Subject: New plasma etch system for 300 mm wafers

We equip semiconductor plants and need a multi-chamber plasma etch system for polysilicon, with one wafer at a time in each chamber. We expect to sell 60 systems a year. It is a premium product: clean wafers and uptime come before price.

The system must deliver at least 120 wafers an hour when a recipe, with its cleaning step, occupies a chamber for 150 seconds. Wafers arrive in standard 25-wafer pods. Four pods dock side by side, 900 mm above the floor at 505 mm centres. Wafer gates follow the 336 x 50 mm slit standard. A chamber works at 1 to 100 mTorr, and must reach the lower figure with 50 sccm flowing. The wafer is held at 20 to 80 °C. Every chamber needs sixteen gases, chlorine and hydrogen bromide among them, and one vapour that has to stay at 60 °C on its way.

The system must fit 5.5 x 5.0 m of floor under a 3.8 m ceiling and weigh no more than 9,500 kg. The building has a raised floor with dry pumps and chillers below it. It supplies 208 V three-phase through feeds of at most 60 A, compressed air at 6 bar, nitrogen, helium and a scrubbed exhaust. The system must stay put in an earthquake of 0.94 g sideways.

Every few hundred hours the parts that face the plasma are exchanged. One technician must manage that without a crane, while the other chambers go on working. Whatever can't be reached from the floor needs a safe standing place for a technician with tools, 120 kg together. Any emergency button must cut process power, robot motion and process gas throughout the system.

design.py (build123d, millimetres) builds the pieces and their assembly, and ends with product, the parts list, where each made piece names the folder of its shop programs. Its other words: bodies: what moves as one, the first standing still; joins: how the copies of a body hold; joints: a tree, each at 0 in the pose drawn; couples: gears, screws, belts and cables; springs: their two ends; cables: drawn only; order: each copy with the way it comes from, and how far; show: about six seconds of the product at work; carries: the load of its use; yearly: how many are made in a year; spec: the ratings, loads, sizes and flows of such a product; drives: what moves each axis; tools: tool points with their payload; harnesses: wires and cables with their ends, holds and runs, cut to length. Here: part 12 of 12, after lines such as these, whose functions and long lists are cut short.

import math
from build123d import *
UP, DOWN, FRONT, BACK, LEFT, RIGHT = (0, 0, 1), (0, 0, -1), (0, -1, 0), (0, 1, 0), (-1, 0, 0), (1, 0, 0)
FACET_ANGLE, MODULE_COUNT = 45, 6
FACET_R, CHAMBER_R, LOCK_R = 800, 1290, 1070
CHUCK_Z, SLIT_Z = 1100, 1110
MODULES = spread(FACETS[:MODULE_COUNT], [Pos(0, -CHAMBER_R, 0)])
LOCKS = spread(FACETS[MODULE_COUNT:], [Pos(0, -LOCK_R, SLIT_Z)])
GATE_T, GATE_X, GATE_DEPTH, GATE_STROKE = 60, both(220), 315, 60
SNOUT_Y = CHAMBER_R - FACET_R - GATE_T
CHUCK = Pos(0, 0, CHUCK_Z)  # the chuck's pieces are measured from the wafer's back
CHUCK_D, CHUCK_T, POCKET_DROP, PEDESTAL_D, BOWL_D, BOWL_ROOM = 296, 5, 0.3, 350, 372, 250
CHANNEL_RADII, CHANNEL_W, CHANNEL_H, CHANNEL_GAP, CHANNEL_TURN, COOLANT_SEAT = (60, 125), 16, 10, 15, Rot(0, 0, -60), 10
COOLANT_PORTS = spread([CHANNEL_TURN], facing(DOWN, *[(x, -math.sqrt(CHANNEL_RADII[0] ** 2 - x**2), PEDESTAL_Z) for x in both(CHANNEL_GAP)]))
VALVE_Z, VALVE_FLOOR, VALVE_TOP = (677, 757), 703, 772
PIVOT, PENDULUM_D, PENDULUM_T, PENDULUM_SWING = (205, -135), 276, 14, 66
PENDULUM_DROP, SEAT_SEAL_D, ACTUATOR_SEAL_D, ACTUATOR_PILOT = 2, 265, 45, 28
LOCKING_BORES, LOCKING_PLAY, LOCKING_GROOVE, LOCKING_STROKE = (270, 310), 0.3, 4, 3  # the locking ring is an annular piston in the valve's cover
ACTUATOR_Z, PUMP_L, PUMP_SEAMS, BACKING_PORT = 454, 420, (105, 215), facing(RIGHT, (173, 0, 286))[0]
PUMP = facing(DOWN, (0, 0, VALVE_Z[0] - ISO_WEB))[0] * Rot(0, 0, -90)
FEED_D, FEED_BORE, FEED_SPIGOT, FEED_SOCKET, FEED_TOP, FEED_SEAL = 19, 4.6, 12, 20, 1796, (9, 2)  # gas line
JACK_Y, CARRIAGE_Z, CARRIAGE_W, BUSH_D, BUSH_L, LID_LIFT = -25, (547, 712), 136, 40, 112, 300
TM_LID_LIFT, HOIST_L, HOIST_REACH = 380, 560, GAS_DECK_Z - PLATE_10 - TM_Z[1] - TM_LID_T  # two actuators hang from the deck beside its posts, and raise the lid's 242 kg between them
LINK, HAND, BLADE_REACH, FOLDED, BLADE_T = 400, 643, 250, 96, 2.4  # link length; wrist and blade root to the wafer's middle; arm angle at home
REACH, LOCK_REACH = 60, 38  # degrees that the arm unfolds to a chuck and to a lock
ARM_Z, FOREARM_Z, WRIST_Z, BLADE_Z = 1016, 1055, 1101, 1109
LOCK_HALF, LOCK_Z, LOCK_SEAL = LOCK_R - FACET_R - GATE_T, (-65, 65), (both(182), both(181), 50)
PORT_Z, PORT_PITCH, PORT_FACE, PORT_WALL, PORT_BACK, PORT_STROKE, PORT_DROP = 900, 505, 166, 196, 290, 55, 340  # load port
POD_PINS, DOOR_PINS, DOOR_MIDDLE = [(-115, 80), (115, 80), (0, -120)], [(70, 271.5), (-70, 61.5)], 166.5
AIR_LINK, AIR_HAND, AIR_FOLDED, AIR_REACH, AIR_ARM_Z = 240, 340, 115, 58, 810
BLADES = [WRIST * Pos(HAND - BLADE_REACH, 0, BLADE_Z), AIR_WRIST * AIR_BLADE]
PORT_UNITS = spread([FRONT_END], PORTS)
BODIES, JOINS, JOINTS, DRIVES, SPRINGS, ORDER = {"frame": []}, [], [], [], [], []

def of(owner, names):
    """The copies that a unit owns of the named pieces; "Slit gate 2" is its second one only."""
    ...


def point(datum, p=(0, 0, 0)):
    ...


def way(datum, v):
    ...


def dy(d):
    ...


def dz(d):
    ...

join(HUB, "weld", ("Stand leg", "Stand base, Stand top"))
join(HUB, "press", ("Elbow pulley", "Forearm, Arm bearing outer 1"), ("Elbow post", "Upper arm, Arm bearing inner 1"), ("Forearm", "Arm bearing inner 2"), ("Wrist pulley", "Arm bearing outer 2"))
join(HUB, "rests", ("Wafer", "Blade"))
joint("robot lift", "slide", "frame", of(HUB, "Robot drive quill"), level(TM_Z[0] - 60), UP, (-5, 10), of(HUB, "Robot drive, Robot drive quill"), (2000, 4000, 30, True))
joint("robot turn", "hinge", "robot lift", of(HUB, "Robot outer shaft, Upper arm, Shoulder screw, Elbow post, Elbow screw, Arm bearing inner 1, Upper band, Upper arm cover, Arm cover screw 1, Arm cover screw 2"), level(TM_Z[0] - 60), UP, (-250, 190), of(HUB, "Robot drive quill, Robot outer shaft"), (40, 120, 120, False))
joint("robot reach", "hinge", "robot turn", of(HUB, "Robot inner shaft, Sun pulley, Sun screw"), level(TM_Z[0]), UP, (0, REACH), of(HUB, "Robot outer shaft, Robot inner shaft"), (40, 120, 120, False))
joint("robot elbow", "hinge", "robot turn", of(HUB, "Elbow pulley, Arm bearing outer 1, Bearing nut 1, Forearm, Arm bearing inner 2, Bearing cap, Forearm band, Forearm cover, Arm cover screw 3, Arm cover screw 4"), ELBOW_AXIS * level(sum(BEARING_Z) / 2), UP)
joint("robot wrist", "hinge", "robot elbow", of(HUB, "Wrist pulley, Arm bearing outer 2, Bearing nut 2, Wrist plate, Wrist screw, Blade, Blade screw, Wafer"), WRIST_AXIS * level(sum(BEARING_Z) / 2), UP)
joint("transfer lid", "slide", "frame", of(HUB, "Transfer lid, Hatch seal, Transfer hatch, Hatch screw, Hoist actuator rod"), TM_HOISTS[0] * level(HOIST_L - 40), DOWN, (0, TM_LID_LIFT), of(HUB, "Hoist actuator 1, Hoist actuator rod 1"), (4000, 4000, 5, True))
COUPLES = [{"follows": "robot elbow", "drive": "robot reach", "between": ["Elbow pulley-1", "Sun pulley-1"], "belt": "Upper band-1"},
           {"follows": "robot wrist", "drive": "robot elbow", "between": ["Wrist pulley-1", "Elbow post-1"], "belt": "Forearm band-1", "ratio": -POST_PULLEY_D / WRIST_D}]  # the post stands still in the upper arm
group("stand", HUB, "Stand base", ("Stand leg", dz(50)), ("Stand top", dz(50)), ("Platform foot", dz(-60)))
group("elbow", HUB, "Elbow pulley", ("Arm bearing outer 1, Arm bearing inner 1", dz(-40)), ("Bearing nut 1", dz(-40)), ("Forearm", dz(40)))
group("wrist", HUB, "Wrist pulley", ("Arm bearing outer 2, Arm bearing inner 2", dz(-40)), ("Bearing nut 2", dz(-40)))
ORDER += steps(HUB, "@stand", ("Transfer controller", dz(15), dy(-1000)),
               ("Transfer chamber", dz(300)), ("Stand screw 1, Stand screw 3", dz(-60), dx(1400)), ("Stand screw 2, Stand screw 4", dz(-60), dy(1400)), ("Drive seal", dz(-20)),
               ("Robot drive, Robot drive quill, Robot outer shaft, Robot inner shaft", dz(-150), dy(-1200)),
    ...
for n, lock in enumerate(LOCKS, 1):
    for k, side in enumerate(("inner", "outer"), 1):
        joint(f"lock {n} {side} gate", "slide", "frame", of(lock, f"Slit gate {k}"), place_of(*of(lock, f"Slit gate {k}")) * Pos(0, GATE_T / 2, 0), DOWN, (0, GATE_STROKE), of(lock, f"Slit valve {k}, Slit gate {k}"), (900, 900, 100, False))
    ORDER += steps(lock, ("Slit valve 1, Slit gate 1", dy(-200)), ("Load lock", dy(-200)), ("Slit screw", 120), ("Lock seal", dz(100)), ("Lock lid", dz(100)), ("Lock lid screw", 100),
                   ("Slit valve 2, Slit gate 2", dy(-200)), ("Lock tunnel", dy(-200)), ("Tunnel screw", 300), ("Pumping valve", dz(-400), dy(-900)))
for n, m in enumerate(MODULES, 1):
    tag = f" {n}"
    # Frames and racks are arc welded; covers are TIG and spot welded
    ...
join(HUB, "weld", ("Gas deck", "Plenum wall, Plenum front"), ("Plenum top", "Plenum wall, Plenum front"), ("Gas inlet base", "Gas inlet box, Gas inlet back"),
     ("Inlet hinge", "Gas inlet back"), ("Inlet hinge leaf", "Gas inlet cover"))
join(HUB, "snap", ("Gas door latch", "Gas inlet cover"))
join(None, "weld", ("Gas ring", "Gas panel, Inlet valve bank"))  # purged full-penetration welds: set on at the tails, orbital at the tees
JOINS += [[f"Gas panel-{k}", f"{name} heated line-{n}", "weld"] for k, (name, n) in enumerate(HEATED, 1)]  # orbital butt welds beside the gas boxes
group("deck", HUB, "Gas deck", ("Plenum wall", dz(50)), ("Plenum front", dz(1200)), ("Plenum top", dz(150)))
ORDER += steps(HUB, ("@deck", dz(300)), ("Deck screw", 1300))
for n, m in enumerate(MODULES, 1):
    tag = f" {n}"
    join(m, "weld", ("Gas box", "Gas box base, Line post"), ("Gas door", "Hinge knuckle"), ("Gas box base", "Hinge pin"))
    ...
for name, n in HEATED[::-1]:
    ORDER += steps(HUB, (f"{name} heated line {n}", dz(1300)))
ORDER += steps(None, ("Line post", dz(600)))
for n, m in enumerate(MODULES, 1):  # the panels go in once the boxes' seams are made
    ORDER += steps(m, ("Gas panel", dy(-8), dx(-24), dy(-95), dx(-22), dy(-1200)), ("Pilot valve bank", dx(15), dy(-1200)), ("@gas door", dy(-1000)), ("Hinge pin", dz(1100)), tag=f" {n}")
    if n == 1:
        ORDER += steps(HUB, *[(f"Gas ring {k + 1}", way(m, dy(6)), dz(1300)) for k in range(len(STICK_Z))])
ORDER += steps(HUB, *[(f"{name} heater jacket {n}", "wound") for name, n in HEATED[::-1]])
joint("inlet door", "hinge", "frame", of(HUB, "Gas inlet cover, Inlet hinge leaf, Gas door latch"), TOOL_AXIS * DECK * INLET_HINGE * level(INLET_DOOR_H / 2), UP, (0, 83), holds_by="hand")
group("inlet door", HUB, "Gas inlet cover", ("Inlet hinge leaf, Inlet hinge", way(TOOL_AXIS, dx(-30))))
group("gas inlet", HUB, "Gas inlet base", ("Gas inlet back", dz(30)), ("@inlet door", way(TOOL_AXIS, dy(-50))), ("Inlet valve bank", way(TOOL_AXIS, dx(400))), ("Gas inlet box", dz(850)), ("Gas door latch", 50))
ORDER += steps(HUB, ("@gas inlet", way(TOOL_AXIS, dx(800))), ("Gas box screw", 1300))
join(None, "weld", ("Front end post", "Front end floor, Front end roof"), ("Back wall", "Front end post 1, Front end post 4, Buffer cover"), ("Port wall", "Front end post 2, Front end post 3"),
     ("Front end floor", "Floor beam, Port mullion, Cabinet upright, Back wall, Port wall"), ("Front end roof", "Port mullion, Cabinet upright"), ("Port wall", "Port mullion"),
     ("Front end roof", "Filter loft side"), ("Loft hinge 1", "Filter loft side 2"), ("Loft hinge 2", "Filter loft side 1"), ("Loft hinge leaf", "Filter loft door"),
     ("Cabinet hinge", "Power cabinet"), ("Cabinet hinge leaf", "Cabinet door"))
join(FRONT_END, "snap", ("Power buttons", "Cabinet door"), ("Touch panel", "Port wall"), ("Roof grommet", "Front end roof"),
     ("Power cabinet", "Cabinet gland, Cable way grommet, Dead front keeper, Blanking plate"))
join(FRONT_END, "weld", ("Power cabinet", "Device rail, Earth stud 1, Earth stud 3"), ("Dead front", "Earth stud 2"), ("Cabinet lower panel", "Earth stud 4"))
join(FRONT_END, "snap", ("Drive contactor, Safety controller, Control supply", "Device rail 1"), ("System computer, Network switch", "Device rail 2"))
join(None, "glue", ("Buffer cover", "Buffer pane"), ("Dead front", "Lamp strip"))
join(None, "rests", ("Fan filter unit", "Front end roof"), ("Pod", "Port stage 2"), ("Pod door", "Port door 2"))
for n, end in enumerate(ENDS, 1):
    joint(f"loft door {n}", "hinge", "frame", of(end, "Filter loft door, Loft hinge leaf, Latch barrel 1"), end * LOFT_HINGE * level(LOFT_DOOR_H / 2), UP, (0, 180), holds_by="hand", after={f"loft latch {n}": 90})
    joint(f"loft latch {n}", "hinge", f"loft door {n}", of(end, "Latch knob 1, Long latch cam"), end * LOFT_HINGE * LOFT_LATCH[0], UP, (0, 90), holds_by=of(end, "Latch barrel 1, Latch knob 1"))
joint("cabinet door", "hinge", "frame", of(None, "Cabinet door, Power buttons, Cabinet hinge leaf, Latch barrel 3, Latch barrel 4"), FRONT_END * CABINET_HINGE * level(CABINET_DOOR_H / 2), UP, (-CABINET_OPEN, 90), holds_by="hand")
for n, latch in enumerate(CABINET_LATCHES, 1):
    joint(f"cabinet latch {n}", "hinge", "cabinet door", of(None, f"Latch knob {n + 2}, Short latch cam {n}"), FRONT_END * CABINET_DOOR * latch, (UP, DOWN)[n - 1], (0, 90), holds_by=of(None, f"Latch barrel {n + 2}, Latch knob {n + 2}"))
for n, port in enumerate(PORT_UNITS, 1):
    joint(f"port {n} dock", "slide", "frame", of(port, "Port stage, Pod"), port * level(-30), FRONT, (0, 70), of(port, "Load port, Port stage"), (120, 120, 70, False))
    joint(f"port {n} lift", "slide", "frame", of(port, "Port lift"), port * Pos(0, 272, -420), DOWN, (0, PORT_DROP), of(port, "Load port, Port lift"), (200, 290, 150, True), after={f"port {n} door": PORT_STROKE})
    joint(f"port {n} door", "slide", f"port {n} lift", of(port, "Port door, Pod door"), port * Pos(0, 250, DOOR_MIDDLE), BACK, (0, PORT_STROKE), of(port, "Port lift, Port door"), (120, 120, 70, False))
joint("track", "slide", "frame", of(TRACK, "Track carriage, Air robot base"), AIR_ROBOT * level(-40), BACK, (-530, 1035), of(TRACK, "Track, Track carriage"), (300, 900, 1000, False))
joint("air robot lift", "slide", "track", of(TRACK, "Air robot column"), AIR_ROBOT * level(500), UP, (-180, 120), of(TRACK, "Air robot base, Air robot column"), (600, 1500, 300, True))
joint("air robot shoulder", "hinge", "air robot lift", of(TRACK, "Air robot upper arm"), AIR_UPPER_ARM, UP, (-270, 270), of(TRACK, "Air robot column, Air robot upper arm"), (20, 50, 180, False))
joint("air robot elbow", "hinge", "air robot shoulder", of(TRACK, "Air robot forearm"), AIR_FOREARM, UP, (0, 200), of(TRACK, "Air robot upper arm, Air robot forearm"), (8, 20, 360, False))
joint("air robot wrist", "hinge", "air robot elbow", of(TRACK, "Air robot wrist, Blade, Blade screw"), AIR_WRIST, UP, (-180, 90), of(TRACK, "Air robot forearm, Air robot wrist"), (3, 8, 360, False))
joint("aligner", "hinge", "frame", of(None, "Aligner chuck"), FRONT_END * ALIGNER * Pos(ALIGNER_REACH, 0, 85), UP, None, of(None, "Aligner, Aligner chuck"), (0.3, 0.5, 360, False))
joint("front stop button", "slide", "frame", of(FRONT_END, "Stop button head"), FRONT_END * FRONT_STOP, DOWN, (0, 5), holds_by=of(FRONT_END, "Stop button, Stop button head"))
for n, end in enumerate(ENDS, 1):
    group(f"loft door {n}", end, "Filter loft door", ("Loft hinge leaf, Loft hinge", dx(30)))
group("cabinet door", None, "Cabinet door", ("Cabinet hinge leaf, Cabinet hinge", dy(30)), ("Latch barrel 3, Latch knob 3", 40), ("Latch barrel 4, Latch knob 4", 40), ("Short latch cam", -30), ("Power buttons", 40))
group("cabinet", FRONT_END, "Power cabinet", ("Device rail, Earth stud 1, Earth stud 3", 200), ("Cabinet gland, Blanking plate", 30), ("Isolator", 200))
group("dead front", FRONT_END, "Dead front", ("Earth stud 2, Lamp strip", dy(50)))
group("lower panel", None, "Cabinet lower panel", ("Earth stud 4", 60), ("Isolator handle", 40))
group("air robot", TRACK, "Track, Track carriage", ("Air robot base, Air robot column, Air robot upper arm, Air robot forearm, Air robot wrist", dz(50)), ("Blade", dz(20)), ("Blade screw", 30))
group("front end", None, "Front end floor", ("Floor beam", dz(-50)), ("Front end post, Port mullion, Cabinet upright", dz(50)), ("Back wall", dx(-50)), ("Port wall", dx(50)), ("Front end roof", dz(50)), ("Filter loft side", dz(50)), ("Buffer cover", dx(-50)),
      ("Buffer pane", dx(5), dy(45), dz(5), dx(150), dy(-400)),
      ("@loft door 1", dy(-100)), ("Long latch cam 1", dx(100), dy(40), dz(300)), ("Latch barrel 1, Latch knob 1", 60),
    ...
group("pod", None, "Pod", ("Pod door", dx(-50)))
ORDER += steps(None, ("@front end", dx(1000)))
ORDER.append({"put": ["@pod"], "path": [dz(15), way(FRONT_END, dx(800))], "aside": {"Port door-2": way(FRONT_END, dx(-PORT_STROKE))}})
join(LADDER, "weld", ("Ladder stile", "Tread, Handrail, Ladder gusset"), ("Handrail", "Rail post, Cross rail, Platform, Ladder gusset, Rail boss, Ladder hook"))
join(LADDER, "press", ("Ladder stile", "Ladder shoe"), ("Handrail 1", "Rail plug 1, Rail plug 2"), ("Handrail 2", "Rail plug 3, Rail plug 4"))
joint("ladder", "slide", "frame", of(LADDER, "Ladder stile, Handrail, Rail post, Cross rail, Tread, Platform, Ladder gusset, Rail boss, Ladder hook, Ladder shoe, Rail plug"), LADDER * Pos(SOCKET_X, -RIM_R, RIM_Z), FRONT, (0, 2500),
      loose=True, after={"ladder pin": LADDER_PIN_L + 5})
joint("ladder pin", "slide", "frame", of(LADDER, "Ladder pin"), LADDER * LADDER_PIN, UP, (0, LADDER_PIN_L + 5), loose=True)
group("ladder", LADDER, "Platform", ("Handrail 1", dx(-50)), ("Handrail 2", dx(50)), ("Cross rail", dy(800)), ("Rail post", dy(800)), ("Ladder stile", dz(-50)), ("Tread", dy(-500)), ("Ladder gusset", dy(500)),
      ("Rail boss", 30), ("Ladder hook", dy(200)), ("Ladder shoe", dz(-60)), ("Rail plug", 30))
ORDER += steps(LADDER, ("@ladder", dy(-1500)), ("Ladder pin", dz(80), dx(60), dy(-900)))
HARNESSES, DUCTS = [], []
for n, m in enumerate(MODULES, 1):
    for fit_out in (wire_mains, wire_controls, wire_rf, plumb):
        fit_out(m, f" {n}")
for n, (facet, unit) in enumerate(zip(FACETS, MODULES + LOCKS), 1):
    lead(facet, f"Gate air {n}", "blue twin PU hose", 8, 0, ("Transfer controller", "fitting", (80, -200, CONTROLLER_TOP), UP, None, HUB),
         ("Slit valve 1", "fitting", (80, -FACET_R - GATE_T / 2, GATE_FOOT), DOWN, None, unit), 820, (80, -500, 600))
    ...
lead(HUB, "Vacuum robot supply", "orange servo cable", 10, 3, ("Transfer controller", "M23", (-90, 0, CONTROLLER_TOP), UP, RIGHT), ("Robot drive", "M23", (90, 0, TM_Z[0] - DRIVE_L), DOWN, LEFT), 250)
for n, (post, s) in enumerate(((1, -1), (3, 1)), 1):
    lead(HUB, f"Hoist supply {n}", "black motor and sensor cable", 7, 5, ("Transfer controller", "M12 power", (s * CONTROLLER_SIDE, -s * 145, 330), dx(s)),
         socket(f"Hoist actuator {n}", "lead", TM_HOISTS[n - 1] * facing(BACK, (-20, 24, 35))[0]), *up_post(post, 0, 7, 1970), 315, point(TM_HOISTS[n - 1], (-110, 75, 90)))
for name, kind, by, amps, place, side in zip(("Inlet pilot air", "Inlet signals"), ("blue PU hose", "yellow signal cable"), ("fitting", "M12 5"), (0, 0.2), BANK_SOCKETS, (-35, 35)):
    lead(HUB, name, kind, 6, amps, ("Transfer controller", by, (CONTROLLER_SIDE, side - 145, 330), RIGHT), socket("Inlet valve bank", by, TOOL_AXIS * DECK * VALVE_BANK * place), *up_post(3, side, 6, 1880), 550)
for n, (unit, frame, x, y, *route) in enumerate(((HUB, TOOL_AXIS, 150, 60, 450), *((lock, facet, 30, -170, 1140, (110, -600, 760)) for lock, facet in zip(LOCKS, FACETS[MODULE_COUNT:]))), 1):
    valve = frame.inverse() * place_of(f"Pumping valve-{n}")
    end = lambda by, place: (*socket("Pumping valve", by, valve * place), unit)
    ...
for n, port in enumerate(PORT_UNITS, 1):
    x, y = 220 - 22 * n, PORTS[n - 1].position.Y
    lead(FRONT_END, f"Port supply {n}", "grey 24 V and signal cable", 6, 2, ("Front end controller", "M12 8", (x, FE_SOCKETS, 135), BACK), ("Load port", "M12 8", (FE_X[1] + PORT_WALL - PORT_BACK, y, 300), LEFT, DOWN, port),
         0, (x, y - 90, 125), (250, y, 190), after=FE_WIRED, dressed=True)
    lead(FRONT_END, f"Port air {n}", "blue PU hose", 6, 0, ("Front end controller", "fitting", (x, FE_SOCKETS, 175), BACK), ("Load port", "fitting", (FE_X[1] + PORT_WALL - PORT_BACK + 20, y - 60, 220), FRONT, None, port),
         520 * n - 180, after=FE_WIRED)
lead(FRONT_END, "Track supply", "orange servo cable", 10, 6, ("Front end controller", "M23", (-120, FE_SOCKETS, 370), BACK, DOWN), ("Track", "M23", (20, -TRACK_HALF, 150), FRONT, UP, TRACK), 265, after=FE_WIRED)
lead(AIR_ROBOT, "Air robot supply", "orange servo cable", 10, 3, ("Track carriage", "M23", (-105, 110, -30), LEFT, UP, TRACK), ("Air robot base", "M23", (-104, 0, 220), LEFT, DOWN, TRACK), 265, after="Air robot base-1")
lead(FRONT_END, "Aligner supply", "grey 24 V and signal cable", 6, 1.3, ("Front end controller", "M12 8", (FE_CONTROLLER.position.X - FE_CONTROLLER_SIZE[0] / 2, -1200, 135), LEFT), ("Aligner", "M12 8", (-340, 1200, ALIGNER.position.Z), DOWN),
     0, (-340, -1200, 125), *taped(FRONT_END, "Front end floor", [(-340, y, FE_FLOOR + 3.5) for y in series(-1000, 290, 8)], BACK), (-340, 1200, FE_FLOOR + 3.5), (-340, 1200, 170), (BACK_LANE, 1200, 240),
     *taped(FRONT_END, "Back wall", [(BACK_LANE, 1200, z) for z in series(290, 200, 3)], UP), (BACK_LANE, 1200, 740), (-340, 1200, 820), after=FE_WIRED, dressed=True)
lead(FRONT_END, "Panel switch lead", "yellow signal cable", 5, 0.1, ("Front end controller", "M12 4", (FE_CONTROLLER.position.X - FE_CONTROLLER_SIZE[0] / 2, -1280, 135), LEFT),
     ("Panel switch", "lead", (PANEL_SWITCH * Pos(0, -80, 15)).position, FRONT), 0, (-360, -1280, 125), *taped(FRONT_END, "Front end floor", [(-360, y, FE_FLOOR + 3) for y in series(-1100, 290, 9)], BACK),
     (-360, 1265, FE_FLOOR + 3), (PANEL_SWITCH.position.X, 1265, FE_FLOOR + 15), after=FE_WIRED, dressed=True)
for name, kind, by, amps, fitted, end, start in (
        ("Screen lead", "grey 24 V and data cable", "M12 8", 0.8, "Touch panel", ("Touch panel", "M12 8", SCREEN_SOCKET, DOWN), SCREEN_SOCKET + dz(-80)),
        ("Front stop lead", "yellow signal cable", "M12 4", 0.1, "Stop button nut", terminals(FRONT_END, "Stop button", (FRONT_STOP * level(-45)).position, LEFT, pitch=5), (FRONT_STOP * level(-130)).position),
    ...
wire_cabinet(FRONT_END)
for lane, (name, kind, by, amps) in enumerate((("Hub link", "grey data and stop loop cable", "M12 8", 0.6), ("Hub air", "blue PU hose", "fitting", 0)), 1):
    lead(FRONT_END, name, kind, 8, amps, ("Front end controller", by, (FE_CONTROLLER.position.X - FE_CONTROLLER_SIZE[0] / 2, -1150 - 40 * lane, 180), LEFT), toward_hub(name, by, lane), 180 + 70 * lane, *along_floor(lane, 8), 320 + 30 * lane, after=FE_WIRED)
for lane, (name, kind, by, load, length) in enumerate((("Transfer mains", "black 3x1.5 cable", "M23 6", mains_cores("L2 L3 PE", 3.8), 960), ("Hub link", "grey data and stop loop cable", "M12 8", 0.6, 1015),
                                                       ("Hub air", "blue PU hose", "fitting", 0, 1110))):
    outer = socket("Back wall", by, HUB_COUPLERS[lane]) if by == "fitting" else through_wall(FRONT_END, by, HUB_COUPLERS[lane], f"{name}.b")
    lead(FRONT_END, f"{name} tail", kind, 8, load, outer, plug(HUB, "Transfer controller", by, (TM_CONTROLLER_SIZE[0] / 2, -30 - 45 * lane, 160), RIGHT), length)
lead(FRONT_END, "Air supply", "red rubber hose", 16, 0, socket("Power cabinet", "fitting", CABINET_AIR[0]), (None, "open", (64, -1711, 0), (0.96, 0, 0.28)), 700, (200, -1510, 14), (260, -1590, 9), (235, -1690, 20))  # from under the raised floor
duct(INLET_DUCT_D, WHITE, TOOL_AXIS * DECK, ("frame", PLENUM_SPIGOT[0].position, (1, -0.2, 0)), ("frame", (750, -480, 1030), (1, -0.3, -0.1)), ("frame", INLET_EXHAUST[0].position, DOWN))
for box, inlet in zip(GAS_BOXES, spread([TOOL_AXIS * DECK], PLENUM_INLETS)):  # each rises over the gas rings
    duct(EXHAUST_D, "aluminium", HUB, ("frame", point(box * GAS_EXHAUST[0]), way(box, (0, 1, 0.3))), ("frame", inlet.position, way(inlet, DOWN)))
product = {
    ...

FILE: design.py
    "bodies": BODIES,
    "joins": JOINS,
    "joints": JOINTS,
    "drives": DRIVES,
    "couples": COUPLES,
    "springs": SPRINGS,
    "harnesses": HARNESSES,
    "cables": DUCTS,
    "tools": [{"on": f"Blade-{n}", "at": point(blade, (BLADE_REACH, 0, BLADE_T)), "payload_kg": 0.13} for n, blade in enumerate(BLADES, 1)],
    "order": ORDER,
    "show": [
        {"move": {"gate 2": GATE_STROKE, "pendulum 2": PENDULUM_SWING, "pendulum seat 3": PENDULUM_DROP, "locking ring 3": LOCKING_STROKE, "turbo 2": 720, "port 2 door": PORT_STROKE, "lid 3": LID_LIFT, "gas door 2": 110}, "seconds": 1.2},
        {"move": {"robot turn": -REACH, "robot reach": REACH, "port 2 lift": PORT_DROP}, "seconds": 1},
        {"move": {"pins 2": BLADE_Z - CHUCK_Z + BLADE_T, "air robot shoulder": -AIR_REACH, "air robot elbow": 2 * AIR_REACH, "air robot wrist": -AIR_REACH}, "seconds": 0.6},
        {"move": {"robot turn": 0, "robot reach": 0, "pins 2": 0, "air robot shoulder": 0, "air robot elbow": 0, "air robot wrist": 0}, "seconds": 0.9},
        {"move": {"gate 2": 0, "pendulum 2": 15, "robot turn": 2 * FACET_ANGLE, "robot lift": 5, "lock 2 inner gate": GATE_STROKE, "track": 1000, "air robot lift": -100, "aligner": 360, "lid 2": LID_LIFT}, "seconds": 1.1},
        {"move": {"robot turn": 2 * FACET_ANGLE - LOCK_REACH, "robot reach": LOCK_REACH, "track": 0, "lid 2": 0, "lid 3": 0, "gas door 2": 0, "cabinet door": -80}, "seconds": 1},
        {"move": {"transfer lid": TM_LID_LIFT, "inlet door": 80}, "seconds": 0.7},
    ],
    "carries": [{"on": ["Platform-1"], "newtons": 1200}],
    "spec": {
        "grams": 8300000,
        "size": [4900, 4340, 3360],
        "volts": 208, "watts": 90000, "wafer": 300, "mbar": 0.000001, "range_c": [20, 80], "rpm": 31500,
        "vacuum": ["Chamber body-2", "Top ring-2", "Window-2", "Chuck bowl-2", "Valve body-2", "Valve cover-2", "Transfer chamber-1", "Transfer lid-1", "Transfer hatch-1", "Load lock-1", "Lock lid-1"],
        "wetted": ["Liner-2", "Window-2", "Gas injector-2", "Edge ring-2", "Chuck plate-2", "Pendulum plate-2"],
        "meets": ["Cl2", "HBr", "SF6", "O2 plasma"],
        "hot": {copy: 120 for copy in of(None, "Wall heater")},
        "flows": [{"of": "coolant", "bar": 6, **{end: point(MODULES[1] * CHUCK * port, dz(-COOLANT_SEAT - 1)) for end, port in zip(("in", "out"), COOLANT_PORTS)}, "bore": 8}],
        "mates": [
            ["Chuck plate-2", "wafer chuck 300", point(MODULES[1] * CHUCK), UP],
            ["Edge ring-2", "wafer pocket 300", point(MODULES[1] * CHUCK, dz(-POCKET_DROP)), UP],
            ["Chamber body-2", "slit 300", point(MODULES[1], (0, SNOUT_Y, SLIT_Z)), BACK],
            ["Transfer chamber-1", "slit 300", (0, -FACET_R, SLIT_Z), FRONT],
            ["Load lock-2", "slit 300", point(LOCKS[1], dy(LOCK_HALF)), way(LOCKS[1], BACK)],
            ["Valve body-2", "ISO-F250 flange", point(MODULES[1], dz(VALVE_Z[0])), DOWN],
            ["Turbo pump-2", "KF40 flange", point(MODULES[1] * PUMP * BACKING_PORT), way(MODULES[1] * PUMP * BACKING_PORT, UP)],
            ["Port stage-1", "load port", point(PORT_UNITS[0]), UP],
            ["Port door-1", "port door", point(PORT_UNITS[0], (0, PORT_FACE, DOOR_MIDDLE)), way(PORT_UNITS[0], FRONT)],
            ["Wafer-1", "wafer 300"],
            ["Gas line-2", "face seal 1/4 male", point(MODULES[1], dz(FEED_TOP)), UP],
        ],
    },
}
